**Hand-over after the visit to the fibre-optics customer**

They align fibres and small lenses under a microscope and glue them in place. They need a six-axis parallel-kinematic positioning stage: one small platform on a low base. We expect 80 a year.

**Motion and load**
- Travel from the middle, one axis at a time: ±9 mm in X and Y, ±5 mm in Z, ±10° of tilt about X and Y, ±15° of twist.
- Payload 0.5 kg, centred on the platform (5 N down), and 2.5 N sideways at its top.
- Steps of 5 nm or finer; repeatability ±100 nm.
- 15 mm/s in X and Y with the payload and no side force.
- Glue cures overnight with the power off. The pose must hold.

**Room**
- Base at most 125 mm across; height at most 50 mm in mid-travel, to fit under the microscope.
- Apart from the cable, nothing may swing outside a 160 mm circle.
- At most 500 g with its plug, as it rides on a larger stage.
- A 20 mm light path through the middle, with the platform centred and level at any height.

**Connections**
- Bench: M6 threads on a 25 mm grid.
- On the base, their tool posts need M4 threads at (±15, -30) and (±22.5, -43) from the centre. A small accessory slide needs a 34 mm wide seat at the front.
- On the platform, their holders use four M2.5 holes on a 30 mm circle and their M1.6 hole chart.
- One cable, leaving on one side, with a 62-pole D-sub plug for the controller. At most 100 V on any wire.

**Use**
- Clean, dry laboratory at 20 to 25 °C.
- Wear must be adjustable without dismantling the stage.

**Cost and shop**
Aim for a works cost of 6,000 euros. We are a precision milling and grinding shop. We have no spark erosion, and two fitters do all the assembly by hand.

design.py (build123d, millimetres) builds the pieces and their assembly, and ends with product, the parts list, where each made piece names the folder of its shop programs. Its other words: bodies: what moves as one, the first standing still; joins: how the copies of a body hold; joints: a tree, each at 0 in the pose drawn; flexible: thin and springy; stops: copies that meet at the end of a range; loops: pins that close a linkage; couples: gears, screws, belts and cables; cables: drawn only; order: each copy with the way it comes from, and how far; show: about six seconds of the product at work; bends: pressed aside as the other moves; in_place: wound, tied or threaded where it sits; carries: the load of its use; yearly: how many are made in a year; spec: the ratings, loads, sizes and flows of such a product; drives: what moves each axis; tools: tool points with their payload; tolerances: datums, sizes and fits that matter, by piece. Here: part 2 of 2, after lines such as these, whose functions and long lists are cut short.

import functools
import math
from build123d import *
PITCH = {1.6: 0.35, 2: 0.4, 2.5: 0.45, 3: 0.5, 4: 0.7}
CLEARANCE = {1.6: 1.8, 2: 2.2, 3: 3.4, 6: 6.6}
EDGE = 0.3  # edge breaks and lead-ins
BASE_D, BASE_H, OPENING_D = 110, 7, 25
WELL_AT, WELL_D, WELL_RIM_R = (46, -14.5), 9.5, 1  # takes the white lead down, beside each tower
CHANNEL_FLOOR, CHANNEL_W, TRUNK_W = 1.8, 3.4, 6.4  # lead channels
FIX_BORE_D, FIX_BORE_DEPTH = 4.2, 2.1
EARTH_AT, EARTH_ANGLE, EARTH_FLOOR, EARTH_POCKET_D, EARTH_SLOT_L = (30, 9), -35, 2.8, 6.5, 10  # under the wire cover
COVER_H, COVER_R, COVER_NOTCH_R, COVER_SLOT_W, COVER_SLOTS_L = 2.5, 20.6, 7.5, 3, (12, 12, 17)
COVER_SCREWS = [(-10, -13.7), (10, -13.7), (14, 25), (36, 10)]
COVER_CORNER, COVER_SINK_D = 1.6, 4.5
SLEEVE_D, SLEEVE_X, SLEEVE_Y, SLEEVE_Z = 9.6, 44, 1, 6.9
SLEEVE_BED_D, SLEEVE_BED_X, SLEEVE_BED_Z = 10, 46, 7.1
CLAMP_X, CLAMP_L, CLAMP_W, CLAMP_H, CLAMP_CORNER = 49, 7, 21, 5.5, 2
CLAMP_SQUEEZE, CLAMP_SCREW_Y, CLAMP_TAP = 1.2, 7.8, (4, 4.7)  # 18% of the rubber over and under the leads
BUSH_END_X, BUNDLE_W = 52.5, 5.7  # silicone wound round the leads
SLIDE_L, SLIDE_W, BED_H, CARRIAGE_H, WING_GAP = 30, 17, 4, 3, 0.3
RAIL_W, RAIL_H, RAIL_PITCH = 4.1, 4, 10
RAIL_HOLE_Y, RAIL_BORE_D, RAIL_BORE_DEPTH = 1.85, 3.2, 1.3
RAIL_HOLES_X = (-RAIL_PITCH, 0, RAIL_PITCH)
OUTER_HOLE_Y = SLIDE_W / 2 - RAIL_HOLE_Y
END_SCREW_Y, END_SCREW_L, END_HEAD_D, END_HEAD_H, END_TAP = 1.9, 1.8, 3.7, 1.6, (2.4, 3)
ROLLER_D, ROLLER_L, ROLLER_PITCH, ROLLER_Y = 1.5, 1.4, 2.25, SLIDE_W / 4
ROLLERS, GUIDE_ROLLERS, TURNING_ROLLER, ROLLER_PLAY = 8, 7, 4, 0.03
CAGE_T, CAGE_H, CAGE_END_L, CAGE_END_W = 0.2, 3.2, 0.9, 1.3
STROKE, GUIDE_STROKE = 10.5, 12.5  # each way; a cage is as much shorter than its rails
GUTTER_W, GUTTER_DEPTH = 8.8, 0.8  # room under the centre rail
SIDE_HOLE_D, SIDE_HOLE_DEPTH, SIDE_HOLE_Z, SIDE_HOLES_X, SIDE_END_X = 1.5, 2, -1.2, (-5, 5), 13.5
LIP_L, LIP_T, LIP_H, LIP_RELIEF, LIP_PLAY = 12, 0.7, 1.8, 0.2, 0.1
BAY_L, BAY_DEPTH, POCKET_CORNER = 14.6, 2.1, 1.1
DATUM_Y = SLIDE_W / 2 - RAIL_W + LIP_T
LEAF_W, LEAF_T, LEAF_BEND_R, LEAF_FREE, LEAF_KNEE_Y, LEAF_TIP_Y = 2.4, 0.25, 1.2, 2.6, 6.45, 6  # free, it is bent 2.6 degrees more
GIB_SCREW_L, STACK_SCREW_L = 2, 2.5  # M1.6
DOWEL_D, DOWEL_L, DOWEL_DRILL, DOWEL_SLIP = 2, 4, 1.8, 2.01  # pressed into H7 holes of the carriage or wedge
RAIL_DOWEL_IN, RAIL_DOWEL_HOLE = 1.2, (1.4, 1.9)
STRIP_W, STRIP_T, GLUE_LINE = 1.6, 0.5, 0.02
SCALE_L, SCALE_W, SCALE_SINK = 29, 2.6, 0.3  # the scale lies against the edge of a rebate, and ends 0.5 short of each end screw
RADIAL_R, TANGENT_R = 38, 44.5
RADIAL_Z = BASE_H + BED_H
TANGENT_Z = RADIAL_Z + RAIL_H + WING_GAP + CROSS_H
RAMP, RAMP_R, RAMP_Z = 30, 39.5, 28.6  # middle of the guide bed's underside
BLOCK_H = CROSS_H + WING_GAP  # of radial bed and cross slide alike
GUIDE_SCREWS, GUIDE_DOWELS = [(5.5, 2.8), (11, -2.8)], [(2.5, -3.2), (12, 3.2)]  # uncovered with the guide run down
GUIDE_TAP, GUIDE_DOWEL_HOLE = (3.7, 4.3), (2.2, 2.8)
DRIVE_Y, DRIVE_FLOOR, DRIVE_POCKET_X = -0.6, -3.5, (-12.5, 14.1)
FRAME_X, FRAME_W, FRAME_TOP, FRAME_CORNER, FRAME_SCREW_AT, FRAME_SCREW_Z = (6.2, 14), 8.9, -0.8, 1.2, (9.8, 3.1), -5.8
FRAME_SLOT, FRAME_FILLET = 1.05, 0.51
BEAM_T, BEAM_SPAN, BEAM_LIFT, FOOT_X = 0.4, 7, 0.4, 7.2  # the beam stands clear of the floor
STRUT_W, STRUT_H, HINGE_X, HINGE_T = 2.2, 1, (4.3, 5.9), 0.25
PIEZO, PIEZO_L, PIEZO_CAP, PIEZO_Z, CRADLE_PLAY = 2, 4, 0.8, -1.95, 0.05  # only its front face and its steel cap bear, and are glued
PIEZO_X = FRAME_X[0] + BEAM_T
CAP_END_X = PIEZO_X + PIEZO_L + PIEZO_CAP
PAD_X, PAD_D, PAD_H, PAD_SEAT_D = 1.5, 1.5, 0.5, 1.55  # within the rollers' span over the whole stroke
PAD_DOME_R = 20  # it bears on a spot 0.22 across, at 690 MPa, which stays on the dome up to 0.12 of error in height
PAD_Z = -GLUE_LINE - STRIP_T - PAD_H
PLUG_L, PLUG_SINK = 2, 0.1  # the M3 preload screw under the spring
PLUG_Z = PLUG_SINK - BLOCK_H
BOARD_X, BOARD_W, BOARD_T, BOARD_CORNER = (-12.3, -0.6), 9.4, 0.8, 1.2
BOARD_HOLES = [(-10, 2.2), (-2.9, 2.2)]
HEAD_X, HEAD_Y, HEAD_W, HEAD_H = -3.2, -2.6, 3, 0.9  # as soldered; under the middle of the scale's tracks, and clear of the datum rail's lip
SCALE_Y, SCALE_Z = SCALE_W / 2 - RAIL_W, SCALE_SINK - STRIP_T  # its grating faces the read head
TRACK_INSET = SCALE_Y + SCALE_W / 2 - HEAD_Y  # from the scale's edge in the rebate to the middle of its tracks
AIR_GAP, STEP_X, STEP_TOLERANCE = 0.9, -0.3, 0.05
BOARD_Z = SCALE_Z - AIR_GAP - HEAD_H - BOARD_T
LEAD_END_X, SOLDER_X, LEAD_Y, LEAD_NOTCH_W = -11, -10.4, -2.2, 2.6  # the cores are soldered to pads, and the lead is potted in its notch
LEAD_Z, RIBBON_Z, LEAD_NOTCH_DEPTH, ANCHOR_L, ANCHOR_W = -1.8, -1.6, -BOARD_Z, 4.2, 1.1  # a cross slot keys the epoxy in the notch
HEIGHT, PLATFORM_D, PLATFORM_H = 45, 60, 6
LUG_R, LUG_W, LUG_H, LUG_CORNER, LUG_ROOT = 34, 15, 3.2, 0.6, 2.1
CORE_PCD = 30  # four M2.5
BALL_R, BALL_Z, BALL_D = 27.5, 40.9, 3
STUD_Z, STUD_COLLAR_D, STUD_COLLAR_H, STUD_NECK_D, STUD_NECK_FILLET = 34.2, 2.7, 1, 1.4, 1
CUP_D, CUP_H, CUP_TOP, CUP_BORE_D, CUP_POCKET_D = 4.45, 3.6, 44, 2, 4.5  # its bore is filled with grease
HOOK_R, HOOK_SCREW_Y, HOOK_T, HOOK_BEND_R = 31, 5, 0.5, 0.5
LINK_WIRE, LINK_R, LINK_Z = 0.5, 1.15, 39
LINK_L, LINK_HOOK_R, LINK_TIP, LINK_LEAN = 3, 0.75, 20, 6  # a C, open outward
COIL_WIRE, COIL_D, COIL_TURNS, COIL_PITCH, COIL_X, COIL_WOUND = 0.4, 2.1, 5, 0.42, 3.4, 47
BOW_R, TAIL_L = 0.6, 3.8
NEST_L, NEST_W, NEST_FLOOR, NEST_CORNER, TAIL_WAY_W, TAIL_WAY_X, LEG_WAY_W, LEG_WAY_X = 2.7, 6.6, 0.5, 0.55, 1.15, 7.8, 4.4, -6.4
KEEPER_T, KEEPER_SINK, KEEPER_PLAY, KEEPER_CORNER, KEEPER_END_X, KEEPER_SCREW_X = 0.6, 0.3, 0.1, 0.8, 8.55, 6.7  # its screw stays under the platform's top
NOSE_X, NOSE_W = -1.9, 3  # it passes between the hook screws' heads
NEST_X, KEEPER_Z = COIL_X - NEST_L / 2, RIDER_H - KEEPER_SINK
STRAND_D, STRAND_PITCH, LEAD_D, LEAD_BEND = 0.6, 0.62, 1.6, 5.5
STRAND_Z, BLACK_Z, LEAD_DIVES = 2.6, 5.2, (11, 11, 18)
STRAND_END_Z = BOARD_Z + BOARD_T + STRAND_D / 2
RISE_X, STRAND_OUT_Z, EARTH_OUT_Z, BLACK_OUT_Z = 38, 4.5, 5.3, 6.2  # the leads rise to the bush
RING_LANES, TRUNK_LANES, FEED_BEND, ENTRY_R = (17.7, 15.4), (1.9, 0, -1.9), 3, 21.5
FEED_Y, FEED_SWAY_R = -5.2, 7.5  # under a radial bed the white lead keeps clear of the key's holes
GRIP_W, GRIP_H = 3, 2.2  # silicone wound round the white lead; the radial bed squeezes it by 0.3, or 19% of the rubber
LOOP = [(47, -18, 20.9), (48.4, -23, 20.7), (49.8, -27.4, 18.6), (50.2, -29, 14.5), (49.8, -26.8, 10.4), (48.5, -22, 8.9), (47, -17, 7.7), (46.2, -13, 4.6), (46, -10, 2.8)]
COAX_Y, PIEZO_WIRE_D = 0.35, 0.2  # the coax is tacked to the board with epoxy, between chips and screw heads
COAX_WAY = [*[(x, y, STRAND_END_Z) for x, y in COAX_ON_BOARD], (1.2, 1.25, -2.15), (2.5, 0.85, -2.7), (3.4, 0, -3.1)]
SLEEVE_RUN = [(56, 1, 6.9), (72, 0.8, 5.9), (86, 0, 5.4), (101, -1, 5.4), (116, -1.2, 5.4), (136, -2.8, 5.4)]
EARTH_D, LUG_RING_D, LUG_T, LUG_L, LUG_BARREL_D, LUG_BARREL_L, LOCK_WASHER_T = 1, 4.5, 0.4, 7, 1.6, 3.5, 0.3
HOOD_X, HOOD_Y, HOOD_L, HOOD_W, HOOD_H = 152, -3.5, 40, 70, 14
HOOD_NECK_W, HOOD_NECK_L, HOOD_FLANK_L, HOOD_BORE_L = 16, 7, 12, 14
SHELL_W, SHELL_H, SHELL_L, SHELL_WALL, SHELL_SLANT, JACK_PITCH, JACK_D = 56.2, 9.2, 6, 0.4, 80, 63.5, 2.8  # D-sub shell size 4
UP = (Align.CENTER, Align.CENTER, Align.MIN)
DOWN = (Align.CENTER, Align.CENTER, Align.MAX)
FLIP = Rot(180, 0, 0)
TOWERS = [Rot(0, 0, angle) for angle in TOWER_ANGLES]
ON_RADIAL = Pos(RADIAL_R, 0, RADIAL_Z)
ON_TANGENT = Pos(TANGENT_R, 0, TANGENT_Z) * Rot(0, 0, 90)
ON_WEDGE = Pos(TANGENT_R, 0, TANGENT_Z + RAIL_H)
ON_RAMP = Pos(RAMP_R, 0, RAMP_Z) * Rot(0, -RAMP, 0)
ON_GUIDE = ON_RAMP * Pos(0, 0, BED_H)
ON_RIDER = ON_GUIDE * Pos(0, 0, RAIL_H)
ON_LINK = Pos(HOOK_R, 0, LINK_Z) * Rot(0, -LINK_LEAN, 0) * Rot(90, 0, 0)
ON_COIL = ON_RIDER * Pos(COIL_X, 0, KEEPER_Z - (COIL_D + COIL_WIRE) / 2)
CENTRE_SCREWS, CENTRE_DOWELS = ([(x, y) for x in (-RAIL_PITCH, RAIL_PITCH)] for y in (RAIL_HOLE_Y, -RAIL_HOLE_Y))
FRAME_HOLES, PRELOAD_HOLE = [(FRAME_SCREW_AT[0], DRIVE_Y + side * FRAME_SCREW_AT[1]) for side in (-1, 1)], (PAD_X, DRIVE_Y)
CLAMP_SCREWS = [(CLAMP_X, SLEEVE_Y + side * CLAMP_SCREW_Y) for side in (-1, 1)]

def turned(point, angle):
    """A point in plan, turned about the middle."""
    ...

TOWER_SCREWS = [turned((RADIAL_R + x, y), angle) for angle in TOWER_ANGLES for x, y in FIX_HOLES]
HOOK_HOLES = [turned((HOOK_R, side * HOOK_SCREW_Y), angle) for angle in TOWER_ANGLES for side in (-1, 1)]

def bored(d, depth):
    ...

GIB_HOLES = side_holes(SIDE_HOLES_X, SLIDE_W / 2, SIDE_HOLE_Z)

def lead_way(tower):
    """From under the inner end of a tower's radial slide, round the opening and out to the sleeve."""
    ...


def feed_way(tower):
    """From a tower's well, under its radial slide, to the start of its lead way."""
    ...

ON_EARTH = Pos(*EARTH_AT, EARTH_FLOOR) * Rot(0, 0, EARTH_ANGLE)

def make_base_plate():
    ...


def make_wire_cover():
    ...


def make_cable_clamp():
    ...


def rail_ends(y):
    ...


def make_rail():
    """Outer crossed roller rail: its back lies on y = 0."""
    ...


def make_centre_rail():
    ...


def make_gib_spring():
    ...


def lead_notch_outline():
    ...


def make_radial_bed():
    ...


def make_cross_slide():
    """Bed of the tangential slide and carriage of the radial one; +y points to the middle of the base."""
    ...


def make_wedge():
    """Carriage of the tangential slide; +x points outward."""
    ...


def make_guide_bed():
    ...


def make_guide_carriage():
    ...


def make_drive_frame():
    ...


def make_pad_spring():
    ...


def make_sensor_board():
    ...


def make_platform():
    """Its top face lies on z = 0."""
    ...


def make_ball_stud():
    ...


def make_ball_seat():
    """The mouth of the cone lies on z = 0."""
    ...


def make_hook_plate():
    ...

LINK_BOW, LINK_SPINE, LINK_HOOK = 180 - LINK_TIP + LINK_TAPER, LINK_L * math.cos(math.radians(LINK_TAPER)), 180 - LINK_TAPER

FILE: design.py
LINK_START, LINK_HEADING = turned((LINK_R, 0), LINK_TIP), turned((0, 1), LINK_TIP)


def make_link():
    with BuildPart() as link:
        with BuildLine():
            bow = JernArc(LINK_START, LINK_HEADING, LINK_R, LINK_BOW)
            spine = PolarLine(bow @ 1, LINK_SPINE, direction=bow % 1)
            JernArc(spine @ 1, spine % 1, LINK_HOOK_R, LINK_HOOK)
        with BuildSketch(Plane(origin=LINK_START, z_dir=LINK_HEADING)):
            Circle(LINK_WIRE / 2)
        sweep()
    return link.part


# The hold-down spring's bow lies in the link's hook; its legs and tails leave the coils at the bottom
BOW_AT = (ON_COIL.inverse() * ON_LINK * Pos(0, (LINK_WIRE + COIL_WIRE) / 2 - LINK_L - LINK_HOOK_R)).position
LEG_SLOPE = math.degrees(math.atan2(BOW_AT.Z, -BOW_AT.X) + math.asin(COIL_D / 2 / BOW_AT.length))
LEG_L = math.sqrt(BOW_AT.length**2 - (COIL_D / 2)**2) - BOW_R
TAIL_SLOPE = math.degrees(math.asin((KEEPER_Z - COIL_D - COIL_WIRE - NEST_FLOOR) / TAIL_L))
COIL_ANGLE = 360 * COIL_TURNS + LEG_SLOPE - TAIL_SLOPE
COIL_L = COIL_PITCH * COIL_ANGLE / 360
ON_LEGS, ON_TAILS = (Rot(0, slope, 0) * Pos(0, 0, -COIL_D / 2) for slope in (LEG_SLOPE, TAIL_SLOPE))


def make_hold_down_spring():
    with BuildPart() as spring:
        with BuildLine(Plane(ON_LEGS)):
            Line((0, BOW_R), (-LEG_L, BOW_R))
            ThreePointArc((-LEG_L, BOW_R), (-LEG_L - BOW_R, 0), (-LEG_L, -BOW_R))
            Line((-LEG_L, -BOW_R), (0, -BOW_R))
        with BuildSketch(Plane(ON_LEGS * Pos(0, BOW_R) * Rot(0, 90, 0))):
            Circle(COIL_WIRE / 2)
        sweep()
        with BuildSketch():
            with GridLocations(0, 2 * BOW_R + COIL_L, 1, 2), Locations((COIL_D / 2, 0)):
                Rectangle(COIL_PITCH, COIL_L + COIL_PITCH)
        revolve(axis=Axis.Y)
        with Locations(*[ON_TAILS * Pos(0, side * (BOW_R + COIL_L)) * Rot(0, 90, 0) for side in (-1, 1)]):
            Cylinder(COIL_WIRE / 2, TAIL_L, align=UP)
    return spring.part


def keeper_outline():
    """With x as on the guide carriage."""
    with BuildSketch() as outline:
        with Locations((KEEPER_END_X, 0)):
            for start, width in ((COIL_X - KEEPER_CORNER, NEST_W - 2 * KEEPER_PLAY), (NOSE_X, NOSE_W)):
                RectangleRounded(KEEPER_END_X - start, width, KEEPER_CORNER, align=(Align.MAX, Align.CENTER))
    return outline.sketch


def make_keeper():
    with BuildPart() as keeper:
        extrude(keeper_outline(), amount=KEEPER_T, dir=(0, 0, 1))
        with Locations((KEEPER_SCREW_X, 0, KEEPER_T)):
            bored(CLEARANCE[2], KEEPER_T)
    return keeper.part


# Bought parts

def make_screw(m, length, head_d, head_h, key=0, slot=0):
    """The face that bears on the work lies on z = 0."""
    with BuildPart() as screw:
        Cylinder(m / 2, length, align=DOWN)
        Cylinder(head_d / 2, head_h, align=UP)
        rims = screw.edges().filter_by(GeomType.CIRCLE).sort_by(Axis.Z)
        chamfer([rims[0], rims[-1]], m / 10)
        with BuildSketch(Plane.XY.offset(head_h)):
            if key:
                RegularPolygon(key / 2, 6, major_radius=False)
            else:
                Rectangle(head_d + 1, slot)
        extrude(amount=-0.55 * head_h, mode=Mode.SUBTRACT)
    return screw.part


def make_countersunk_screw(m, length, head_d, key):
    with BuildPart() as screw:
        Cylinder(m / 2, length, align=DOWN)
        Cone(m / 2, head_d / 2, (head_d - m) / 2, align=DOWN)
        with BuildSketch():
            RegularPolygon(key / 2, 6, major_radius=False)
        extrude(amount=-m / 2, mode=Mode.SUBTRACT)
    return screw.part


def make_set_screw(m, length, key):
    with BuildPart() as screw:
        Cylinder(m / 2, length, align=DOWN)
        chamfer(screw.edges().filter_by(GeomType.CIRCLE).sort_by(Axis.Z)[0], m / 8)
        with BuildSketch():
            RegularPolygon(key / 2, 6, major_radius=False)
        extrude(amount=-0.4 * m, mode=Mode.SUBTRACT)
    return screw.part


def make_dowel():
    with BuildPart() as dowel:
        Cylinder(DOWEL_D / 2, DOWEL_L, align=UP)
        chamfer(dowel.edges().filter_by(GeomType.CIRCLE), DOWEL_D / 10)
    return dowel.part


def roller_places(rollers):
    return [Pos((k - (rollers - 1) / 2) * ROLLER_PITCH, 0) * Rot(45 + 90 * k, 0, 0) for k in range(rollers)]


def make_roller():
    with BuildPart() as roller:
        Cylinder(ROLLER_D / 2, ROLLER_L)
    return roller.part


def make_roller_cage(stroke, rollers):
    length, places = SLIDE_L - stroke, roller_places(rollers)
    with BuildPart() as cage:
        Box(length, CAGE_T, CAGE_H)
        with GridLocations(length - CAGE_END_L, 0, 2, 1):
            Box(CAGE_END_L, CAGE_END_W, CAGE_END_W, rotation=(45, 0, 0))
        with Locations(places.pop(TURNING_ROLLER)):
            Cylinder(ROLLER_D / 2 + ROLLER_PLAY, ROLLER_L + 2 * ROLLER_PLAY, mode=Mode.SUBTRACT)
        with Locations(*places):
            Cylinder(ROLLER_D / 2, ROLLER_L)
    return cage.part


def make_block(length, width, height):
    # strip, scale, piezo stack and read head
    with BuildPart() as block:
        Box(length, width, height, align=UP)
    return block.part


def make_friction_pad():
    with BuildPart() as pad:
        rim = (PAD_D / 2, PAD_H - PAD_DOME_R + math.sqrt(PAD_DOME_R**2 - PAD_D**2 / 4))
        with BuildSketch(Plane.XZ):
            with BuildLine():
                Polyline((0, PAD_H), (0, 0), (PAD_D / 2, 0), rim)
                RadiusArc((0, PAD_H), rim, PAD_DOME_R)
            make_face()
        revolve(axis=Axis.Z)
    return pad.part


def make_lock_washer():
    with BuildPart() as washer:
        with BuildSketch():
            Circle(LUG_RING_D / 2)
            Circle(CLEARANCE[2] / 2, mode=Mode.SUBTRACT)
            with PolarLocations(LUG_RING_D / 2, 9):
                Rectangle(1, 0.4, mode=Mode.SUBTRACT)
        extrude(amount=LOCK_WASHER_T)
    return washer.part


def make_earth_lug():
    with BuildPart() as lug:
        with BuildSketch():
            Circle(LUG_RING_D / 2)
            Rectangle(LUG_L - 1, LUG_BARREL_D - LUG_T, align=(Align.MIN, Align.CENTER))
            Circle(CLEARANCE[2] / 2, mode=Mode.SUBTRACT)
        extrude(amount=LUG_T)
        with Locations(Pos(LUG_L, 0, LUG_BARREL_D / 2 - LUG_T / 4) * Rot(0, 90, 0)):
            Cylinder(LUG_BARREL_D / 2, LUG_BARREL_L, align=DOWN)
            bored(EARTH_D, LUG_BARREL_L - 1)
    return lug.part


def make_cable_bush():  # wound round, and drawn as the clamp squeezes it
    with BuildPart() as bush:
        with BuildSketch(Plane.YZ):
            Circle(SLEEVE_D / 2)
            with Locations((0, -CLAMP_SQUEEZE)):
                Circle(SLEEVE_D / 2 + EDGE, mode=Mode.INTERSECT)
            low, high = STRAND_OUT_Z - STRAND_D / 2, BLACK_OUT_Z + LEAD_D / 2
            with Locations((0, low - SLEEVE_Z)):
                RectangleRounded(BUNDLE_W, high - low, STRAND_D / 2, align=(Align.CENTER, Align.MIN), mode=Mode.SUBTRACT)
        extrude(amount=BUSH_END_X - SLEEVE_BED_X)
    return bush.part


def lead_section(flat):
    with BuildSketch() as outline:
        if flat:
            SlotCenterToCenter(2 * STRAND_PITCH, STRAND_D)
        else:
            Circle(LEAD_D / 2)
    return outline.sketch


def make_potting(flat):  # takes the pull and the flexing of a flat or round lead off its solder pads
    with BuildPart() as potting:
        extrude(Pos(0, 0, -GUTTER_DEPTH) * lead_notch_outline(), amount=LEAD_NOTCH_DEPTH - GUTTER_DEPTH, dir=(0, 0, -1))
        extrude(Plane.YZ * Pos(LEAD_Y, RIBBON_Z if flat else LEAD_Z) * lead_section(flat), amount=SLIDE_L / 2, dir=(-1, 0, 0), mode=Mode.SUBTRACT)
    return potting.part


def make_lead_grip():  # it lies in the channel's bend, and is drawn at its free height
    with BuildPart() as grip:
        with BuildSketch(Plane.XZ):
            with Locations((FEED_BEND, 0)):
                RectangleRounded(GRIP_W, GRIP_H, STRAND_D / 2, align=(Align.CENTER, Align.MIN))
            with Locations((FEED_BEND, STRAND_Z - CHANNEL_FLOOR)):
                add(lead_section(flat=True), mode=Mode.SUBTRACT)
        revolve(axis=Axis.Z, revolution_arc=90)
    return grip.part


def make_harness_plug():
    """D-sub plug in its hood; the sleeve goes in at x = 0."""
    with BuildPart() as plug:
        with BuildSketch():
            half = [(0, HOOD_NECK_W / 2), (HOOD_NECK_L, HOOD_NECK_W / 2), (HOOD_L - HOOD_FLANK_L, HOOD_W / 2), (HOOD_L, HOOD_W / 2)]
            Polygon(*[(x, -y) for x, y in half], *half[::-1], align=None)
        extrude(amount=HOOD_H / 2, both=True)
        fillet([e for e in plug.edges() if 0 < e.center().X < HOOD_L], 2)
        with BuildSketch(Plane.YZ.offset(HOOD_L)) as shell:
            Trapezoid(SHELL_W, SHELL_H, SHELL_SLANT)
            fillet(shell.vertices(), SHELL_H / 4)
            offset(amount=-SHELL_WALL, mode=Mode.SUBTRACT)
            with GridLocations(JACK_PITCH, 0, 2, 1):
                Circle(JACK_D / 2)
        extrude(amount=SHELL_L)
        with Locations(Rot(0, -90, 0)):
            bored(SLEEVE_D, HOOD_BORE_L)
    return plug.part


# Places of the copies. Slides are counted tower by tower: radial, tangential, guide

SLIDES = [tower * on for tower in TOWERS for on in (ON_RADIAL, ON_TANGENT, ON_GUIDE)]
DRIVEN = [tower * on for tower in TOWERS for on in (ON_RADIAL, ON_TANGENT)]
RAILS = [slide * place for slide in SLIDES for place in (Pos(0, -SLIDE_W / 2), Pos(0, SLIDE_W / 2) * Rot(0, 0, 180))]  # datum rail, gib rail
END_SCREWS = [end for y in (END_SCREW_Y - SLIDE_W / 2, SLIDE_W / 2 - END_SCREW_Y, -END_SCREW_Y, END_SCREW_Y) for end in rail_ends(y)]
CAGES = [Pos(0, side * ROLLER_Y, RAIL_H / 2) for side in (-1, 1)]
IN_CAGE, IN_GUIDE_CAGE = roller_places(ROLLERS)[TURNING_ROLLER], roller_places(GUIDE_ROLLERS)[TURNING_ROLLER]
ON_BOARD = Pos(0, 0, BOARD_Z + BOARD_T)
ON_KEEPER = ON_RIDER * Pos(0, 0, KEEPER_Z)
ON_HOOK = Pos(HOOK_R, 0, HEIGHT - LUG_H)

if __name__ == "__main__":
    rail, centre_rail, radial_bed, cross_slide, wedge = make_rail(), make_centre_rail(), make_radial_bed(), make_cross_slide(), make_wedge()
    guide_bed, guide_carriage, drive_frame, sensor_board = make_guide_bed(), make_guide_carriage(), make_drive_frame(), make_sensor_board()
    ball_stud, ball_seat, hook_plate, link = make_ball_stud(), make_ball_seat(), make_hook_plate(), make_link()
    hold_down_spring, keeper, pad_spring = make_hold_down_spring(), make_keeper(), make_pad_spring()
    gib_spring, lead_grip = make_gib_spring(), make_lead_grip()
    roller_cage, guide_cage = make_roller_cage(STROKE, ROLLERS), make_roller_cage(GUIDE_STROKE, GUIDE_ROLLERS)
    roller, lead_potting, cord_potting, dowel = make_roller(), make_potting(flat=True), make_potting(flat=False), make_dowel()
    strip, glass_scale = make_block(SLIDE_L, STRIP_W, STRIP_T), make_block(SCALE_L, SCALE_W, STRIP_T)
    piezo_stack, friction_pad, read_head = make_block(PIEZO, PIEZO, PIEZO_L + PIEZO_CAP), make_friction_pad(), make_block(HEAD_W, HEAD_W, HEAD_H)
    rail_screw, short_screw = make_screw(1.6, 5, 3, 1.1, slot=0.4), make_screw(1.6, 3, 3, 1.1, slot=0.4)
    end_screw, hook_screw = make_screw(1.6, END_SCREW_L, END_HEAD_D, END_HEAD_H, key=1.5), make_screw(2, 3, 3.8, 1.3, slot=0.5)
    clamp_screw, tower_screw = make_screw(2, 8, 3.8, 2, key=1.5), make_screw(2, 5, 3.8, 2, key=1.5)
    keeper_screw, cover_screw = make_screw(2, 3, 3.8, 1.3, key=1.3), make_countersunk_screw(2, 6, COVER_SINK_D, 1.3)
    gib_screw, stack_screw, preload_screw = make_set_screw(1.6, GIB_SCREW_L, 0.7), make_set_screw(1.6, STACK_SCREW_L, 0.7), make_set_screw(3, PLUG_L, 1.5)
    assembly = Compound(children=[
        Location() * make_base_plate(),  # Base plate-1
        ON_EARTH * make_lock_washer(),  # Lock washer-1
        ON_EARTH * Pos(0, 0, LOCK_WASHER_T) * make_earth_lug(),  # Earth lug-1

        ON_EARTH * Pos(0, 0, LOCK_WASHER_T + LUG_T) * make_screw(2, 3, 3.8, 2, key=1.5),  # Earth screw-1
        Pos(HOOD_X, HOOD_Y, HOOD_H / 2) * make_harness_plug(),  # Harness plug-1
        Pos(0, 0, BASE_H) * make_wire_cover(),  # Wire cover-1
        *[Pos(x, y, BASE_H + COVER_H) * cover_screw for x, y in COVER_SCREWS],  # Cover screw
        Pos(SLEEVE_BED_X, SLEEVE_Y, SLEEVE_Z) * make_cable_bush(),  # Cable bush-1
        Pos(CLAMP_X, SLEEVE_Y, BASE_H) * make_cable_clamp(),  # Cable clamp-1
        *[Pos(x, y, FIX_BORE_DEPTH) * FLIP * clamp_screw for x, y in CLAMP_SCREWS],  # Clamp screw
        *[tower * Pos(WELL_AT[0] - FEED_BEND, FEED_Y - FEED_BEND, CHANNEL_FLOOR) * lead_grip for tower in TOWERS],  # Lead grip
        *[tower * ON_RADIAL * radial_bed for tower in TOWERS],  # Radial bed
        *[Pos(x, y, FIX_BORE_DEPTH) * FLIP * tower_screw for x, y in TOWER_SCREWS],  # Tower screw
        *[tower * ON_TANGENT * cross_slide for tower in TOWERS],  # Cross slide
        *[tower * ON_WEDGE * wedge for tower in TOWERS],  # Wedge
        *[tower * ON_GUIDE * guide_bed for tower in TOWERS],  # Guide bed
        *[tower * ON_GUIDE * Pos(x, y, -BAY_DEPTH) * rail_screw for tower in TOWERS for x, y in GUIDE_SCREWS],  # Guide screw
        *[tower * ON_RAMP * Pos(x, y, -GUIDE_DOWEL_HOLE[0]) * dowel for tower in TOWERS for x, y in GUIDE_DOWELS],  # Dowel
        *[tower * ON_RIDER * guide_carriage for tower in TOWERS],  # Guide carriage
        *[place * rail for place in RAILS],  # Rail
        *[place * Pos(x, RAIL_HOLE_Y, RAIL_H - RAIL_BORE_DEPTH) * rail_screw for place in RAILS for x in RAIL_HOLES_X],  # Rail screw
        *[slide * Pos(x, 0) * gib_spring for slide in SLIDES for x in SIDE_HOLES_X],  # Gib spring
        *[slide * hole * Pos(0, 0, LEAF_KNEE_Y + GIB_SCREW_L - SLIDE_W / 2) * gib_screw for slide in SLIDES for hole in GIB_HOLES],  # Gib screw
        *[slide * centre_rail for slide in SLIDES],  # Centre rail
        *[slide * Pos(x, y, RAIL_BORE_DEPTH) * FLIP * rail_screw for slide in SLIDES for x, y in CENTRE_SCREWS],  # Centre screw
        *[slide * Pos(x, y, RAIL_H - RAIL_DOWEL_IN) * dowel for slide in SLIDES for x, y in CENTRE_DOWELS],  # Rail dowel
        *[slide * end * end_screw for slide in SLIDES for end in END_SCREWS],  # End screw
        *[slide * place * roller_cage for slide in DRIVEN for place in CAGES],  # Roller cage
        *[tower * ON_GUIDE * place * guide_cage for tower in TOWERS for place in CAGES],  # Guide cage
        *[slide * place * IN_CAGE * roller for slide in DRIVEN for place in CAGES],  # Roller
        *[tower * ON_GUIDE * place * IN_GUIDE_CAGE * roller for tower in TOWERS for place in CAGES],  # Guide roller
        *[slide * Pos(0, DRIVE_Y) * drive_frame for slide in DRIVEN],  # Drive frame
        *[slide * Pos(PIEZO_X, DRIVE_Y, PIEZO_Z) * Rot(0, 90, 0) * piezo_stack for slide in DRIVEN],  # Piezo stack
        *[slide * Pos(CAP_END_X + STACK_SCREW_L, DRIVE_Y, PIEZO_Z) * Rot(0, 90, 0) * stack_screw for slide in DRIVEN],  # Stack screw
        *[slide * Pos(*PRELOAD_HOLE, PAD_Z) * friction_pad for slide in DRIVEN],  # Friction pad
        *[slide * Pos(x, y, FRAME_SCREW_Z) * FLIP * rail_screw for slide in DRIVEN for x, y in FRAME_HOLES],  # Frame screw
        *[slide * Pos(*PRELOAD_HOLE, PLUG_Z + PLUG_L) * pad_spring for slide in DRIVEN],  # Pad spring
        *[slide * Pos(*PRELOAD_HOLE, PLUG_Z) * FLIP * preload_screw for slide in DRIVEN],  # Preload screw
        *[slide * Pos(0, DRIVE_Y, -GLUE_LINE - STRIP_T) * strip for slide in DRIVEN],  # Friction strip
        *[slide * Pos(0, SCALE_Y, SCALE_Z) * glass_scale for slide in DRIVEN],  # Scale
        *[slide * Pos(0, 0, BOARD_Z) * sensor_board for slide in DRIVEN],  # Sensor board
        *[slide * ON_BOARD * Pos(x, y) * short_screw for slide in DRIVEN for x, y in BOARD_HOLES],  # Board screw
        *[slide * ON_BOARD * Pos(HEAD_X, HEAD_Y) * read_head for slide in DRIVEN],  # Read head
        *[tower * ON_TANGENT * lead_potting for tower in TOWERS],  # Lead potting
        *[tower * ON_RADIAL * cord_potting for tower in TOWERS],  # Cord potting
        *[tower * Pos(BALL_R, 0, STUD_Z) * ball_stud for tower in TOWERS],  # Ball stud
        *[tower * ON_COIL * hold_down_spring for tower in TOWERS],  # Hold-down spring
        *[tower * ON_KEEPER * keeper for tower in TOWERS],  # Keeper
        *[tower * ON_KEEPER * Pos(KEEPER_SCREW_X, 0, KEEPER_T) * keeper_screw for tower in TOWERS],  # Keeper screw
        Pos(0, 0, HEIGHT) * make_platform(),  # Platform-1
        *[tower * Pos(BALL_R, 0, CUP_TOP - CUP_H) * FLIP * ball_seat for tower in TOWERS],  # Ball seat
        *[tower * ON_HOOK * hook_plate for tower in TOWERS],  # Hook plate
        *[Pos(x, y, HEIGHT - LUG_H - HOOK_T) * FLIP * hook_screw for x, y in HOOK_HOLES],  # Hook screw
        *[tower * ON_LINK * link for tower in TOWERS],  # Link
    ])


# The product

def xyz(place, *point):
    return [round(v, 3) for v in (place * Pos(*point)).position]


def heading(place, *way):
    return [round(v, 6) for v in (place * Pos(*way)).position - place.position]


def copies(piece, group, each=1):
    """The names of the group-th set of so many copies."""
    return [f"{piece}-{group * each + k + 1}" for k in range(each)]


def end_screws(slide):
    """Each rail's screw at -x, then at +x: datum rail, gib rail, and the centre rail's -y and +y side."""
    return copies("End screw", slide, 8)


def outer_set(slide):
    return copies("Rail", slide, 2) + copies("Rail screw", slide, 6) + copies("Gib spring", slide, 2) + copies("Gib screw", slide, 2) + end_screws(slide)[:4]


def centre_set(slide):
    return copies("Centre rail", slide) + copies("Centre screw", slide, 2) + copies("Rail dowel", slide, 2) + end_screws(slide)[4:]


def drive_set(n):
    singles = ("Drive frame", "Piezo stack", "Stack screw", "Friction pad", "Pad spring", "Preload screw", "Sensor board", "Read head")
    return [f"{piece}-{n + 1}" for piece in singles] + copies("Frame screw", n, 2) + copies("Board screw", n, 2)


def strip_set(n):
    return copies("Friction strip", n) + copies("Scale", n)


def put(names, way=None, travel=12):
    return {"put": names} if way is None else {"put": names, "from": way, "travel": travel}


def fit_outer_rails(slide):
    # the datum rail is pressed against its wall and screwed tight; the gib rail goes over the springs' tips, and its screws only just touch
    way = heading(SLIDES[slide], 0, 0, 1)
    return [put(copies("Gib spring", slide, 2), way), put(copies("Rail", slide, 2), way), put(copies("Rail screw", slide, 6), way)]


def fit_centre_rail(slide):
    way = heading(SLIDES[slide], 0, 0, -1)
    return [put(copies("Rail dowel", slide, 2), way), put(copies("Centre rail", slide), way), put(copies("Centre screw", slide, 2), way)]


def fit_strips(n):
    return [put([name], [0, 0, -1]) for name in strip_set(n)]


def fit_drive(n, potting):
    k, up = n + 1, [0, 0, 1]
    return [
        {"group": f"drive {k}", "steps": [put([f"Drive frame-{k}"]), put([f"Piezo stack-{k}"], up),
                                          put([f"Stack screw-{k}"], heading(DRIVEN[n], 1, 0, 0)), put([f"Friction pad-{k}"], up)]},
        {"group": f"sensor {k}", "steps": [put([f"Sensor board-{k}"]), put([f"Read head-{k}"], up)]},
        put([f"@drive {k}"], up), put(copies("Frame screw", n, 2), [0, 0, -1]),
        put([f"@sensor {k}"], up), put(copies("Board screw", n, 2), up), {"put": [potting], "in_place": "poured"}]


def load_pad(n):
    # only once the slide is closed; the screw is trimmed in the final test, and backed off again before a carriage comes out
    return [put(copies(piece, n), [0, 0, -1]) for piece in ("Pad spring", "Preload screw")]


def cage_set(slide):
    """The two cages of a slide, and their rollers."""
    tower, kind = divmod(slide, 3)
    return [copies(piece, tower, 2) for piece in ("Guide cage", "Guide roller")] if kind == 2 else [copies(piece, 2 * tower + kind, 2) for piece in ("Roller cage", "Roller")]


def close_slide(slide, carriage):
    """The carriage and the cages go in slack from one end, and the end screws shut them in."""
    # The gib screws then bend their springs until the carriage drags with 0.1 N, and the gib rail's screws are tightened as the
    # carriage uncovers them: the guide's from above, the tangential ones beside the wedge's tip, the radial ones through the tongue.
    ends = end_screws(slide)
    ahead, behind = heading(SLIDES[slide], 1, 0, 0), heading(SLIDES[slide], -1, 0, 0)
    return [put([carriage], ahead, 45), *[put(list(row), ahead, 35) for row in zip(*cage_set(slide))],
            put(ends[1:6:2], ahead), put(ends[7:], ahead), put(ends[:6:2], behind), put(ends[6:7], behind),
            put(copies("Gib screw", slide, 2), heading(SLIDES[slide], 0, 1, 0))]


def tower_order(i):
    k, up, normal = i + 1, [0, 0, 1], heading(SLIDES[3 * i + 2], 0, 0, 1)
    radial, tangent, guide = 3 * i, 3 * i + 1, 3 * i + 2
    rider = [put([f"Guide carriage-{k}"]), *fit_centre_rail(guide), put([f"Ball stud-{k}"], up)]
    ramp = [put([f"Wedge-{k}"]), put(copies("Dowel", i, 2), normal), *fit_centre_rail(tangent), *fit_strips(2 * i + 1)]
    cross = [put([f"Cross slide-{k}"]), *fit_drive(2 * i + 1, f"Lead potting-{k}"), *fit_outer_rails(tangent),
             *close_slide(tangent, f"@ramp {k}"), *load_pad(2 * i + 1), *fit_centre_rail(radial), *fit_strips(2 * i)]
    tower = [put([f"Radial bed-{k}"]), *fit_drive(2 * i, f"Cord potting-{k}"), *fit_outer_rails(radial),
             *close_slide(radial, f"@cross {k}"), *load_pad(2 * i),
             put([f"Guide bed-{k}"], normal), put(copies("Guide screw", i, 2), normal), *fit_outer_rails(guide), *close_slide(guide, f"@rider {k}")]
    groups = [{"group": f"{name} {k}", "steps": steps} for name, steps in (("rider", rider), ("ramp", ramp), ("cross", cross), ("tower", tower))]
    return [*groups, {"put": [f"Lead grip-{k}"], "in_place": "wound"}, put([f"@tower {k}"], up, 50), put(copies("Tower screw", i, 4), [0, 0, -1])]


def hold_down_order(i):
    """Held by its coils, the slack spring is pushed into the link's mouth and laid in its nest; the keeper winds it up."""
    k, on = i + 1, TOWERS[i] * ON_COIL
    swing = {"at": xyz(on, *BOW_AT), "axis": heading(on, 0, -1, 0), "angle": 24}
    return [{"put": [f"Hold-down spring-{k}"], "turn": swing, "path": [heading(on, 1.1, 0, 0.9), heading(on, 15, 0, 3)]},
            {"put": [f"Keeper-{k}"], "path": [heading(on, 0, 0, 0.4), heading(on, 20, 0, 0)]},
            put([f"Keeper screw-{k}"], heading(on, 0, 0, 1))]


def along(way, start=0, step=1.5):
    """Distance, point and direction at even steps along a way."""
    count = round((way.length - start) / step)
    spots = [start + (way.length - start) * k / count for k in range(count + 1)]
    return [(s, way @ (s / way.length), way % (s / way.length)) for s in spots]


def in_sleeve(across, height):
    """From the end of the bush to the harness plug, for what leaves the bush so far aside and at this height."""
    run = [(BUSH_END_X, SLEEVE_Y, SLEEVE_Z), *SLEEVE_RUN, *[(x, HOOD_Y, HOOD_H / 2) for x in (HOOD_X, HOOD_X + HOOD_BORE_L)]]
    return [["base", [x, y + across, z + height - SLEEVE_Z]] for x, y, z in run]


def way_out(across, low, high):
    """Up from the trunk, through the bush and along the sleeve."""
    rise = [((RISE_X + SLEEVE_BED_X) / 2, (low + high) / 2), (SLEEVE_BED_X, high), (CLAMP_X, high)]
    return [["base", [x, SLEEVE_Y + across, z]] for x, z in rise] + in_sleeve(across, high)


def earth_lead():
    height = LOCK_WASHER_T + LUG_BARREL_D / 2 - LUG_T / 4
    barrel = [["base", xyz(ON_EARTH, x, 0, height)] for x in (LUG_L - LUG_BARREL_L + 1, LUG_L, EARTH_SLOT_L)]
    return {"d": EARTH_D, "finish": "green-yellow plastic", "through": barrel + way_out(TRUNK_LANES[0] / 2, EARTH_FLOOR + height, EARTH_OUT_Z)}


def black_way(i, aside=0, up=0):
    """From the wall of a radial bed's pocket to the harness plug, so far off the middle of the black lead."""
    def height(s):
        f = min(max(s - SLIDE_L / 2 - LEAD_END_X, 0) / LEAD_DIVES[i], 1)
        return RADIAL_Z + LEAD_Z + (BLACK_Z - RADIAL_Z - LEAD_Z) * f * f * (3 - 2 * f)
    laid = along(lead_way(i), start=LEAD_END_X - DRIVE_POCKET_X[0], step=2)
    points = [["base", [p.X + aside * d.Y, p.Y - aside * d.X, height(s) + up]] for s, p, d in laid]
    return points + way_out(TRUNK_LANES[i] - aside, BLACK_Z + up, BLACK_OUT_Z + up)


def black_strand(i, side):
    """The coax or a quad, inside the black jacket and out of it to the board"""
    end = [["base", xyz(DRIVEN[2 * i], x, LEAD_Y + side * STRAND_PITCH, STRAND_END_Z)] for x in (SOLDER_X, LEAD_END_X)]
    way = black_way(i, *turned((0, -STRAND_PITCH / math.sqrt(3)), 120 * side))
    return {"d": STRAND_D, "finish": "black plastic", "through": end + way}


def white_strand(i, offset):
    inside = [(SOLDER_X, STRAND_END_Z), (DRIVE_POCKET_X[0] - 0.5, RIBBON_Z), (-SLIDE_L / 2, RIBBON_Z)]
    loop = [*[(TANGENT_R - LEAD_Y, x, TANGENT_Z + z) for x, z in inside], *LOOP]
    points = [[f"cross {i + 1}" if k < 6 else "base", xyz(TOWERS[i], r + offset, t, z)] for k, (r, t, z) in enumerate(loop)]
    laid = along(feed_way(i), start=FEED_Y - FEED_BEND - WELL_AT[1], step=1.2)[:-1] + along(lead_way(i), step=2)
    points += [["base", [p.X + offset * d.Y, p.Y - offset * d.X, STRAND_Z]] for _, p, d in laid]
    return {"d": STRAND_D, "finish": "white plastic", "through": points + way_out(TRUNK_LANES[i] - offset, STRAND_Z, STRAND_OUT_Z)}


def in_slide(n, d, finish, way):
    return {"d": d, "finish": finish, "through": [[f"cross {n // 2 + 1}" if n % 2 else "base", xyz(DRIVEN[n], *p)] for p in way]}


def piezo_coax(n):
    """From the end of the lead, over the board and past the pad spring"""
    start = (SOLDER_X, LEAD_Y + STRAND_PITCH, STRAND_END_Z)
    return in_slide(n, STRAND_D, "white plastic" if n % 2 else "black plastic", [start, *COAX_WAY])


def piezo_wire(n, side):
    """Core or screen of the coax, under the beam and up to one of the stack's electrodes."""
    y, low = DRIVE_Y + side * (PIEZO + PIEZO_WIRE_D) / 2, DRIVE_FLOOR + BEAM_LIFT / 2
    way = [COAX_WAY[-1], (HINGE_X[0], DRIVE_Y + side * PIEZO / 5, low), (HINGE_X[1], y, low), (PIEZO_X + FRAME_SLOT / 4, y, low), (PIEZO_X + 0.7 * FRAME_SLOT, y, PIEZO_Z)]
    return in_slide(n, PIEZO_WIRE_D, "red plastic" if side > 0 else "black plastic", way)


def actuators(x=0, y=0, z=0, rx=0, ry=0, rz=0):
    """The six drive positions for a pose of the platform, turned about the middle of its top face."""
    pose, move = Pos(x, y, HEIGHT + z) * Rot(rx, ry, rz) * Pos(0, 0, -HEIGHT), {}
    for k, tower in enumerate(TOWERS, 1):
        ball = (tower.inverse() * pose * tower * Pos(BALL_R, 0, BALL_Z)).position
        move[f"radial {k}"] = round(ball.X - BALL_R - (ball.Z - BALL_Z) / math.tan(math.radians(RAMP)), 2)
        move[f"tangential {k}"] = round(ball.Y, 2)
    return move


bodies, joints, couples, stops, loops, drives, joins, bends = {"base": []}, [], [], [], [], [], [], []
for i, tower in enumerate(TOWERS):
    k = i + 1
    bodies[f"cross {k}"] = [f"Cross slide-{k}", f"Lead potting-{k}", *centre_set(3 * i), *outer_set(3 * i + 1), *strip_set(2 * i), *drive_set(2 * i + 1)]
    bodies[f"ramp {k}"] = [f"Wedge-{k}", f"Guide bed-{k}", *copies("Guide screw", i, 2), *copies("Dowel", i, 2),
                           *centre_set(3 * i + 1), *outer_set(3 * i + 2), *strip_set(2 * i + 1)]
    bodies[f"rider {k}"] = [f"Guide carriage-{k}", f"Ball stud-{k}", f"Hold-down spring-{k}", f"Keeper-{k}", f"Keeper screw-{k}", *centre_set(3 * i + 2)]
    chain = ("base", f"cross {k}", f"ramp {k}", f"rider {k}")
    for j, kind in enumerate(("radial", "tangential", "guide")):
        slide, name = 3 * i + j, f"{kind} {k}"
        stroke = GUIDE_STROKE if kind == "guide" else STROKE
        cages, rollers = cage_set(slide)
        line = {"type": "slide", "on": chain[j], "axis": heading(SLIDES[slide], 1, 0, 0)}
        joints.append({"name": name, "moves": chain[j + 1], "at": xyz(SLIDES[slide], 0, 0, RAIL_H / 2), "range": [-stroke, stroke], **line})
        rails, centre, ends = copies("Rail", slide, 2), f"Centre rail-{slide + 1}", end_screws(slide)[4:]
        joins += [[pin, f"{('Cross slide', 'Wedge', 'Guide carriage')[j]}-{k}", "press"] for pin in copies("Rail dowel", slide, 2)]
        for side, cage in enumerate(cages):  # rolling between the rails, a cage goes half as far as the carriage
            row, spin = f"{name} cage {'ab'[side]}", f"{name} roller {'ab'[side]}"
            bodies[row], bodies[spin] = [cage], [rollers[side]]
            seat = SLIDES[slide] * CAGES[side] * (IN_GUIDE_CAGE if kind == "guide" else IN_CAGE)
            joints.append({"name": row, "moves": row, "at": xyz(SLIDES[slide] * CAGES[side], 0, 0, 0), "range": [-stroke / 2, stroke / 2], **line})
            joints.append({"name": spin, "type": "hinge", "on": row, "moves": spin, "at": xyz(seat, 0, 0, 0), "axis": heading(seat, 0, 0, 1)})
            rolling = {"drive": name, "friction": True, "planet": True}  # the carrier is the cage, and it runs straight
            couples += [{"follows": row, "ratio": 0.5, "between": [rollers[side], rails[side]], **rolling},
                        {"follows": spin, "ratio": (2 * side - 1) * math.degrees(1 / ROLLER_D), "between": [rollers[side], centre], **rolling}]
        stops += [{"joint": name, "at": stroke, "between": [ends[0], cages[0]]}, {"joint": name, "at": -stroke, "between": [ends[1], cages[0]]}]
    for j, kind in enumerate(("radial", "tangential")):
        n, centre = 2 * i + j + 1, f"Centre rail-{3 * i + j + 1}"
        # the stack does not touch the strip: it moves the pad, which drags the strip slowly and slips back fast
        drives.append({"joint": f"{kind} {k}", "by": [f"Piezo stack-{n}", f"Friction strip-{n}"], "rated": 2, "peak": 3.5, "speed": 20, "brake": False})
        joins += [[f"Piezo stack-{n}", f"Drive frame-{n}", "glue"], [f"Friction pad-{n}", f"Drive frame-{n}", "glue"],
                  [f"Scale-{n}", centre, "glue"], [f"Friction strip-{n}", centre, "glue"], [f"Read head-{n}", f"Sensor board-{n}", "solder"]]
    joins += [[f"Ball stud-{k}", f"Guide carriage-{k}", "glue"], [f"Ball seat-{k}", "Platform-1", "glue"],
              [f"Lead potting-{k}", f"Cross slide-{k}", "glue"], [f"Cord potting-{k}", f"Radial bed-{k}", "glue"],
              *[[pin, f"Wedge-{k}", "press"] for pin in copies("Dowel", i, 2)]]
    joins.append([f"Link-{k}", f"Hook plate-{k}", "rests"])  # it hangs in the tab's eye
    bends.append([f"Hold-down spring-{k}", f"Link-{k}"])
    ball = {"type": "ball", "at": xyz(tower, BALL_R, 0, BALL_Z), "axis": [0, 0, 1]}
    if i == 0:
        joints.append({"name": "pivot", "on": "rider 1", "moves": "platform", "range": {"tilt": [-15, 15], "lean": [-15, 15], "turn": [-20, 20]}, **ball})
    else:
        loops.append({"between": [f"rider {k}", "platform"], **ball})
bodies["platform"] = ["Platform-1", *copies("Ball seat", 0, 3), *copies("Hook plate", 0, 3), *copies("Hook screw", 0, 6), *copies("Link", 0, 3)]


def anodised(folder):
    return {"folder": folder, "material": "aluminium 6061-T6", "finish": "anodised aluminium"}


def cage_part(rollers, stroke, grams):
    name = f"crossed roller cage, {rollers} rollers {ROLLER_D} x {ROLLER_L}, {SLIDE_L - stroke} long"
    return {"bought": name, "material": "bearing steel 100Cr6", "finish": "steel", "grams": grams}


def special_screw(name, m, length):
    return {"bought": name, "material": "stainless steel 304", "finish": "stainless steel",
            "threads": [{"male": True, "d": m, "pitch": PITCH[m], "from": [0, 0, 0], "to": [0, 0, -length]}]}


TRAVEL = {"z": 5.5, "x": 10, "y": 10, "rx": 11.5, "ry": 13, "rz": 19}  # each way, one axis at a time
ROBOT_GRAMS, PLUG_GRAMS = 410, 35

product = {
    "name": "Six-axis parallel piezo positioner 110.45",
    "yearly": 80,
    "pieces": {
        "Base plate": anodised("base_plate"),
        "Wire cover": anodised("wire_cover"),
        "Cable clamp": anodised("cable_clamp"),
        "Radial bed": anodised("radial_bed"),
        "Cross slide": anodised("cross_slide"),
        "Wedge": anodised("wedge"),
        "Guide bed": anodised("guide_bed"),
        "Guide carriage": anodised("guide_carriage"),
        "Platform": anodised("platform"),
        "Rail": {"folder": "rail", "material": "stainless steel 420", "finish": "stainless steel"},
        "Centre rail": {"folder": "centre_rail", "material": "stainless steel 420", "finish": "stainless steel"},
        "Drive frame": {"folder": "drive_frame", "material": "stainless steel 420", "finish": "stainless steel"},
        "Gib spring": {"folder": "gib_spring", "material": "stainless spring steel 301", "finish": "stainless steel", "flexible": True},
        "Pad spring": {"folder": "pad_spring", "material": "spring steel", "finish": "steel"},
        "Sensor board": {"folder": "sensor_board", "material": "FR4", "finish": "green plastic"},
        "Ball stud": {"folder": "ball_stud", "material": "stainless steel 420", "finish": "stainless steel"},
        "Ball seat": {"folder": "ball_seat", "material": "phosphor bronze", "finish": "bronze"},
        "Hook plate": {"folder": "hook_plate", "material": "stainless steel 304", "finish": "stainless steel"},
        "Link": {"folder": "link", "material": "stainless spring steel 301", "finish": "stainless steel"},
        "Hold-down spring": {"folder": "hold_down_spring", "material": "stainless spring steel 301", "finish": "stainless steel", "flexible": True},
        "Keeper": {"folder": "keeper", "material": "phosphor bronze", "finish": "bronze"},
        "Roller cage": cage_part(ROLLERS, STROKE, 0.16),
        "Roller": cage_part(ROLLERS, STROKE, 0.02),
        "Guide cage": cage_part(GUIDE_ROLLERS, GUIDE_STROKE, 0.14),
        "Guide roller": cage_part(GUIDE_ROLLERS, GUIDE_STROKE, 0.02),
        "Piezo stack": {"bought": "multilayer piezo stack actuator 2 x 2 x 4 with a steel cap, 100 V, 50 nF, 4.4 um", "material": "ceramic", "finish": "dark green plastic", "grams": 0.15},
        "Friction pad": {"bought": "polished alumina pad 1.5 x 0.5, domed R20", "material": "ceramic", "finish": "white plastic", "grams": 0.003},
        "Friction strip": {"bought": "lapped alumina strip 30 x 1.6 x 0.5", "material": "ceramic", "finish": "white plastic", "grams": 0.09},
        "Scale": {"bought": f"glass encoder scale 29 x 2.6 x 0.5, 20 um pitch, with reference marks, tracks centred {TRACK_INSET:.1f} from one edge",
                  "material": "glass", "finish": "chrome", "grams": 0.1},
        "Read head": {"bought": "reflective optical encoder sensor DFN-12 3 x 3, 5 V 20 mA, differential sine, cosine and reference, for 20 um pitch at an air gap of 0.5 to 1.25",
                      "finish": "black plastic", "grams": 0.02},
        "Harness plug": {"bought": "D-sub HD62 plug, 62 poles, 250 V 3 A, in a metallised hood with cable grip", "finish": "grey plastic", "grams": PLUG_GRAMS},
        "Cable bush": {"bought": "self-fusing silicone tape, wound to 9.6", "material": "silicone", "finish": "black rubber"},
        "Lead grip": {"bought": "self-fusing silicone tape, wound to 3 x 2.2", "material": "silicone", "finish": "black rubber"},
        "Lead potting": {"bought": "flexible two-part epoxy potting compound, one drop", "material": "epoxy resin", "finish": "light grey plastic", "grams": 0.02},
        "Cord potting": {"bought": "flexible two-part epoxy potting compound, one drop", "material": "epoxy resin", "finish": "light grey plastic", "grams": 0.02},
        "Earth lug": {"bought": "crimp ring terminal M2, 0.25 mm2, tinned", "material": "copper", "finish": "tin", "grams": 0.1},
        "Lock washer": {"bought": "toothed lock washer DIN 6797 A 2.2", "material": "stainless steel 304", "finish": "stainless steel"},
        "Earth screw": {"bought": "ISO4762 M2x3", "finish": "stainless steel"},
        "Rail screw": special_screw("cheese head screw ISO 1207 M1.6 x 5 A2", 1.6, 5),
        "Centre screw": special_screw("cheese head screw ISO 1207 M1.6 x 5 A2, with locking patch", 1.6, 5),
        "Guide screw": special_screw("cheese head screw ISO 1207 M1.6 x 5 A2", 1.6, 5),
        "Frame screw": special_screw("cheese head screw ISO 1207 M1.6 x 5 A2, with locking patch", 1.6, 5),
        "Board screw": special_screw("cheese head screw ISO 1207 M1.6 x 3 A2", 1.6, 3),
        "Hook screw": special_screw("cheese head screw ISO 1207 M2 x 3 A2", 2, 3),
        "Keeper screw": special_screw("low head socket screw M2 x 3 A2, head 3.8 x 1.3, with locking patch", 2, 3),
        "End screw": special_screw("end screw for size 1 crossed roller rails, M1.6, head 3.7, with locking patch", 1.6, END_SCREW_L),
        "Tower screw": {"bought": "ISO4762 M2x5", "finish": "stainless steel"},
        "Clamp screw": {"bought": "ISO4762 M2x8", "finish": "stainless steel"},
        "Cover screw": {"bought": "ISO10642 M2x6", "finish": "stainless steel"},
        "Preload screw": special_screw("set screw ISO 4026 M3 x 2 A2, with locking patch", 3, PLUG_L),
        "Stack screw": {"bought": "ISO4026 M1.6x2.5", "finish": "stainless steel"},
        "Gib screw": {"bought": "ISO4026 M1.6x2", "finish": "stainless steel"},
        "Dowel": {"bought": "ISO2338 2x4", "finish": "stainless steel"},
        "Rail dowel": {"bought": "ISO2338 2x4", "finish": "stainless steel"},
    },
    "tolerances": {bed: {"datums": [[SLIDE_L / 4, -OUTER_HOLE_Y, 0], [0, -DATUM_Y, -LIP_H / 2], [SLIDE_L / 2, 0, -BLOCK_H / 2]],  # rail seat, datum wall, end
                         "features": [{"at": xyz(ON_BOARD, sum(BOARD_X) / 2, 0, -BOARD_T), "place": STEP_TOLERANCE}]} for bed in ("Radial bed", "Cross slide")},
    "bodies": bodies,
    "joins": joins,
    "joints": joints,
    "loops": loops,
    "couples": couples,
    "stops": stops,
    "bends": bends,
    "drives": drives,
    "tools": [{"on": "Platform-1", "at": [0, 0, HEIGHT], "payload_kg": 0.5}],
    # The controller stands apart, takes the harness plug (6 x 10 poles and earth), holds the mains fuse and the current limits, and gives every rail:
    #   six piezo channels, a sawtooth of 0 to 100 V up to 8 kHz with a flyback of 14 us, 0.13 A rms and 0.36 A peak each;
    #   5 V, 20 mA for each of the six read heads, whose sine, cosine and reference come back to it as three differential pairs.
    # Each slide's lead holds a 250 V micro-coax for the piezo and two screened quads for the read head; the quads' screens end on the plug's shell.
    # The coax runs past the sensor board straight to the stack, so that no drive voltage is on the board.
    # Radial slides have the three in a round black jacket. Tangential slides have them side by side in a white flat lead, with a free loop.
    # The loop is potted at the slide and clamped under the radial bed, and is formed to pass clear over the well's rounded rim.
    # The quads' eight cores are soldered to the board's pads; each lead is drawn as far as the first of them
    # A green and yellow lead earths the base, on a lug under the wire cover.
    # There are no brakes, fans or limit switches: the controller's stop ends the sawtooth, and friction holds the pose.
    "cables": [
        *[{"d": LEAD_D, "finish": "black rubber", "through": black_way(i)} for i in range(3)],
        *[black_strand(i, side) for i in range(3) for side in (-1, 0, 1)],
        *[white_strand(i, side * STRAND_PITCH) for i in range(3) for side in (-1, 0, 1)],
        *[piezo_coax(n) for n in range(6)],
        *[piezo_wire(n, side) for n in range(6) for side in (-1, 1)],
        earth_lead(),
        {"d": SLEEVE_D, "finish": "black fabric", "through": in_sleeve(0, SLEEVE_Z)},  # its braid runs on under the clamp
    ],

    "order": [
        put(["Base plate-1"]),
        *[step for i in range(3) for step in tower_order(i)],
        *[put([name], [0, 0, 1]) for name in ("Lock washer-1", "Earth lug-1", "Earth screw-1")], put(["Harness plug-1"], [0, 0, 1]),
        put(["Wire cover-1"], [0, 0, 1], 50), put(copies("Cover screw", 0, 4), [0, 0, 1]),
        {"put": ["Cable bush-1"], "in_place": "wound"}, {"put": ["Cable clamp-1"], "path": [[0, 0, 1.5], [20, 0, 0]]},
        put(copies("Clamp screw", 0, 2), [0, 0, -1]),
        {"group": "platform", "steps": [put(["Platform-1"]), *[put(copies(piece, 0, each), [0, 0, -1]) for piece, each in (("Ball seat", 3), ("Hook plate", 3), ("Hook screw", 6))],
                                        {"put": copies("Link", 0, 3), "in_place": "threaded"}]},
        put(["@platform"], [0, 0, 1], 20),
        *[step for i in range(3) for step in hold_down_order(i)],
    ],
    "show": [{"move": actuators(**{axis: side * half}), "seconds": 0.5} for axis, half in TRAVEL.items() for side in (1, -1)] + [{"move": actuators(), "seconds": 0.5}],
    "carries": [{"on": ["Platform-1"], "newtons": 5}],
    "spec": {"grams": ROBOT_GRAMS + PLUG_GRAMS, "volts": 100, "size": [None, BASE_D, HEIGHT],  # the volts are the piezo drive's, not mains
             "loads": [{"on": "Platform-1", "newtons": 2.5, "way": [1, 0, 0], "at": [0, 0, HEIGHT]}],
             "mates": [["Base plate-1", "M4"], ["Platform-1", "M1.6"], ["Platform-1", f"PCD {CORE_PCD}"]]},
}
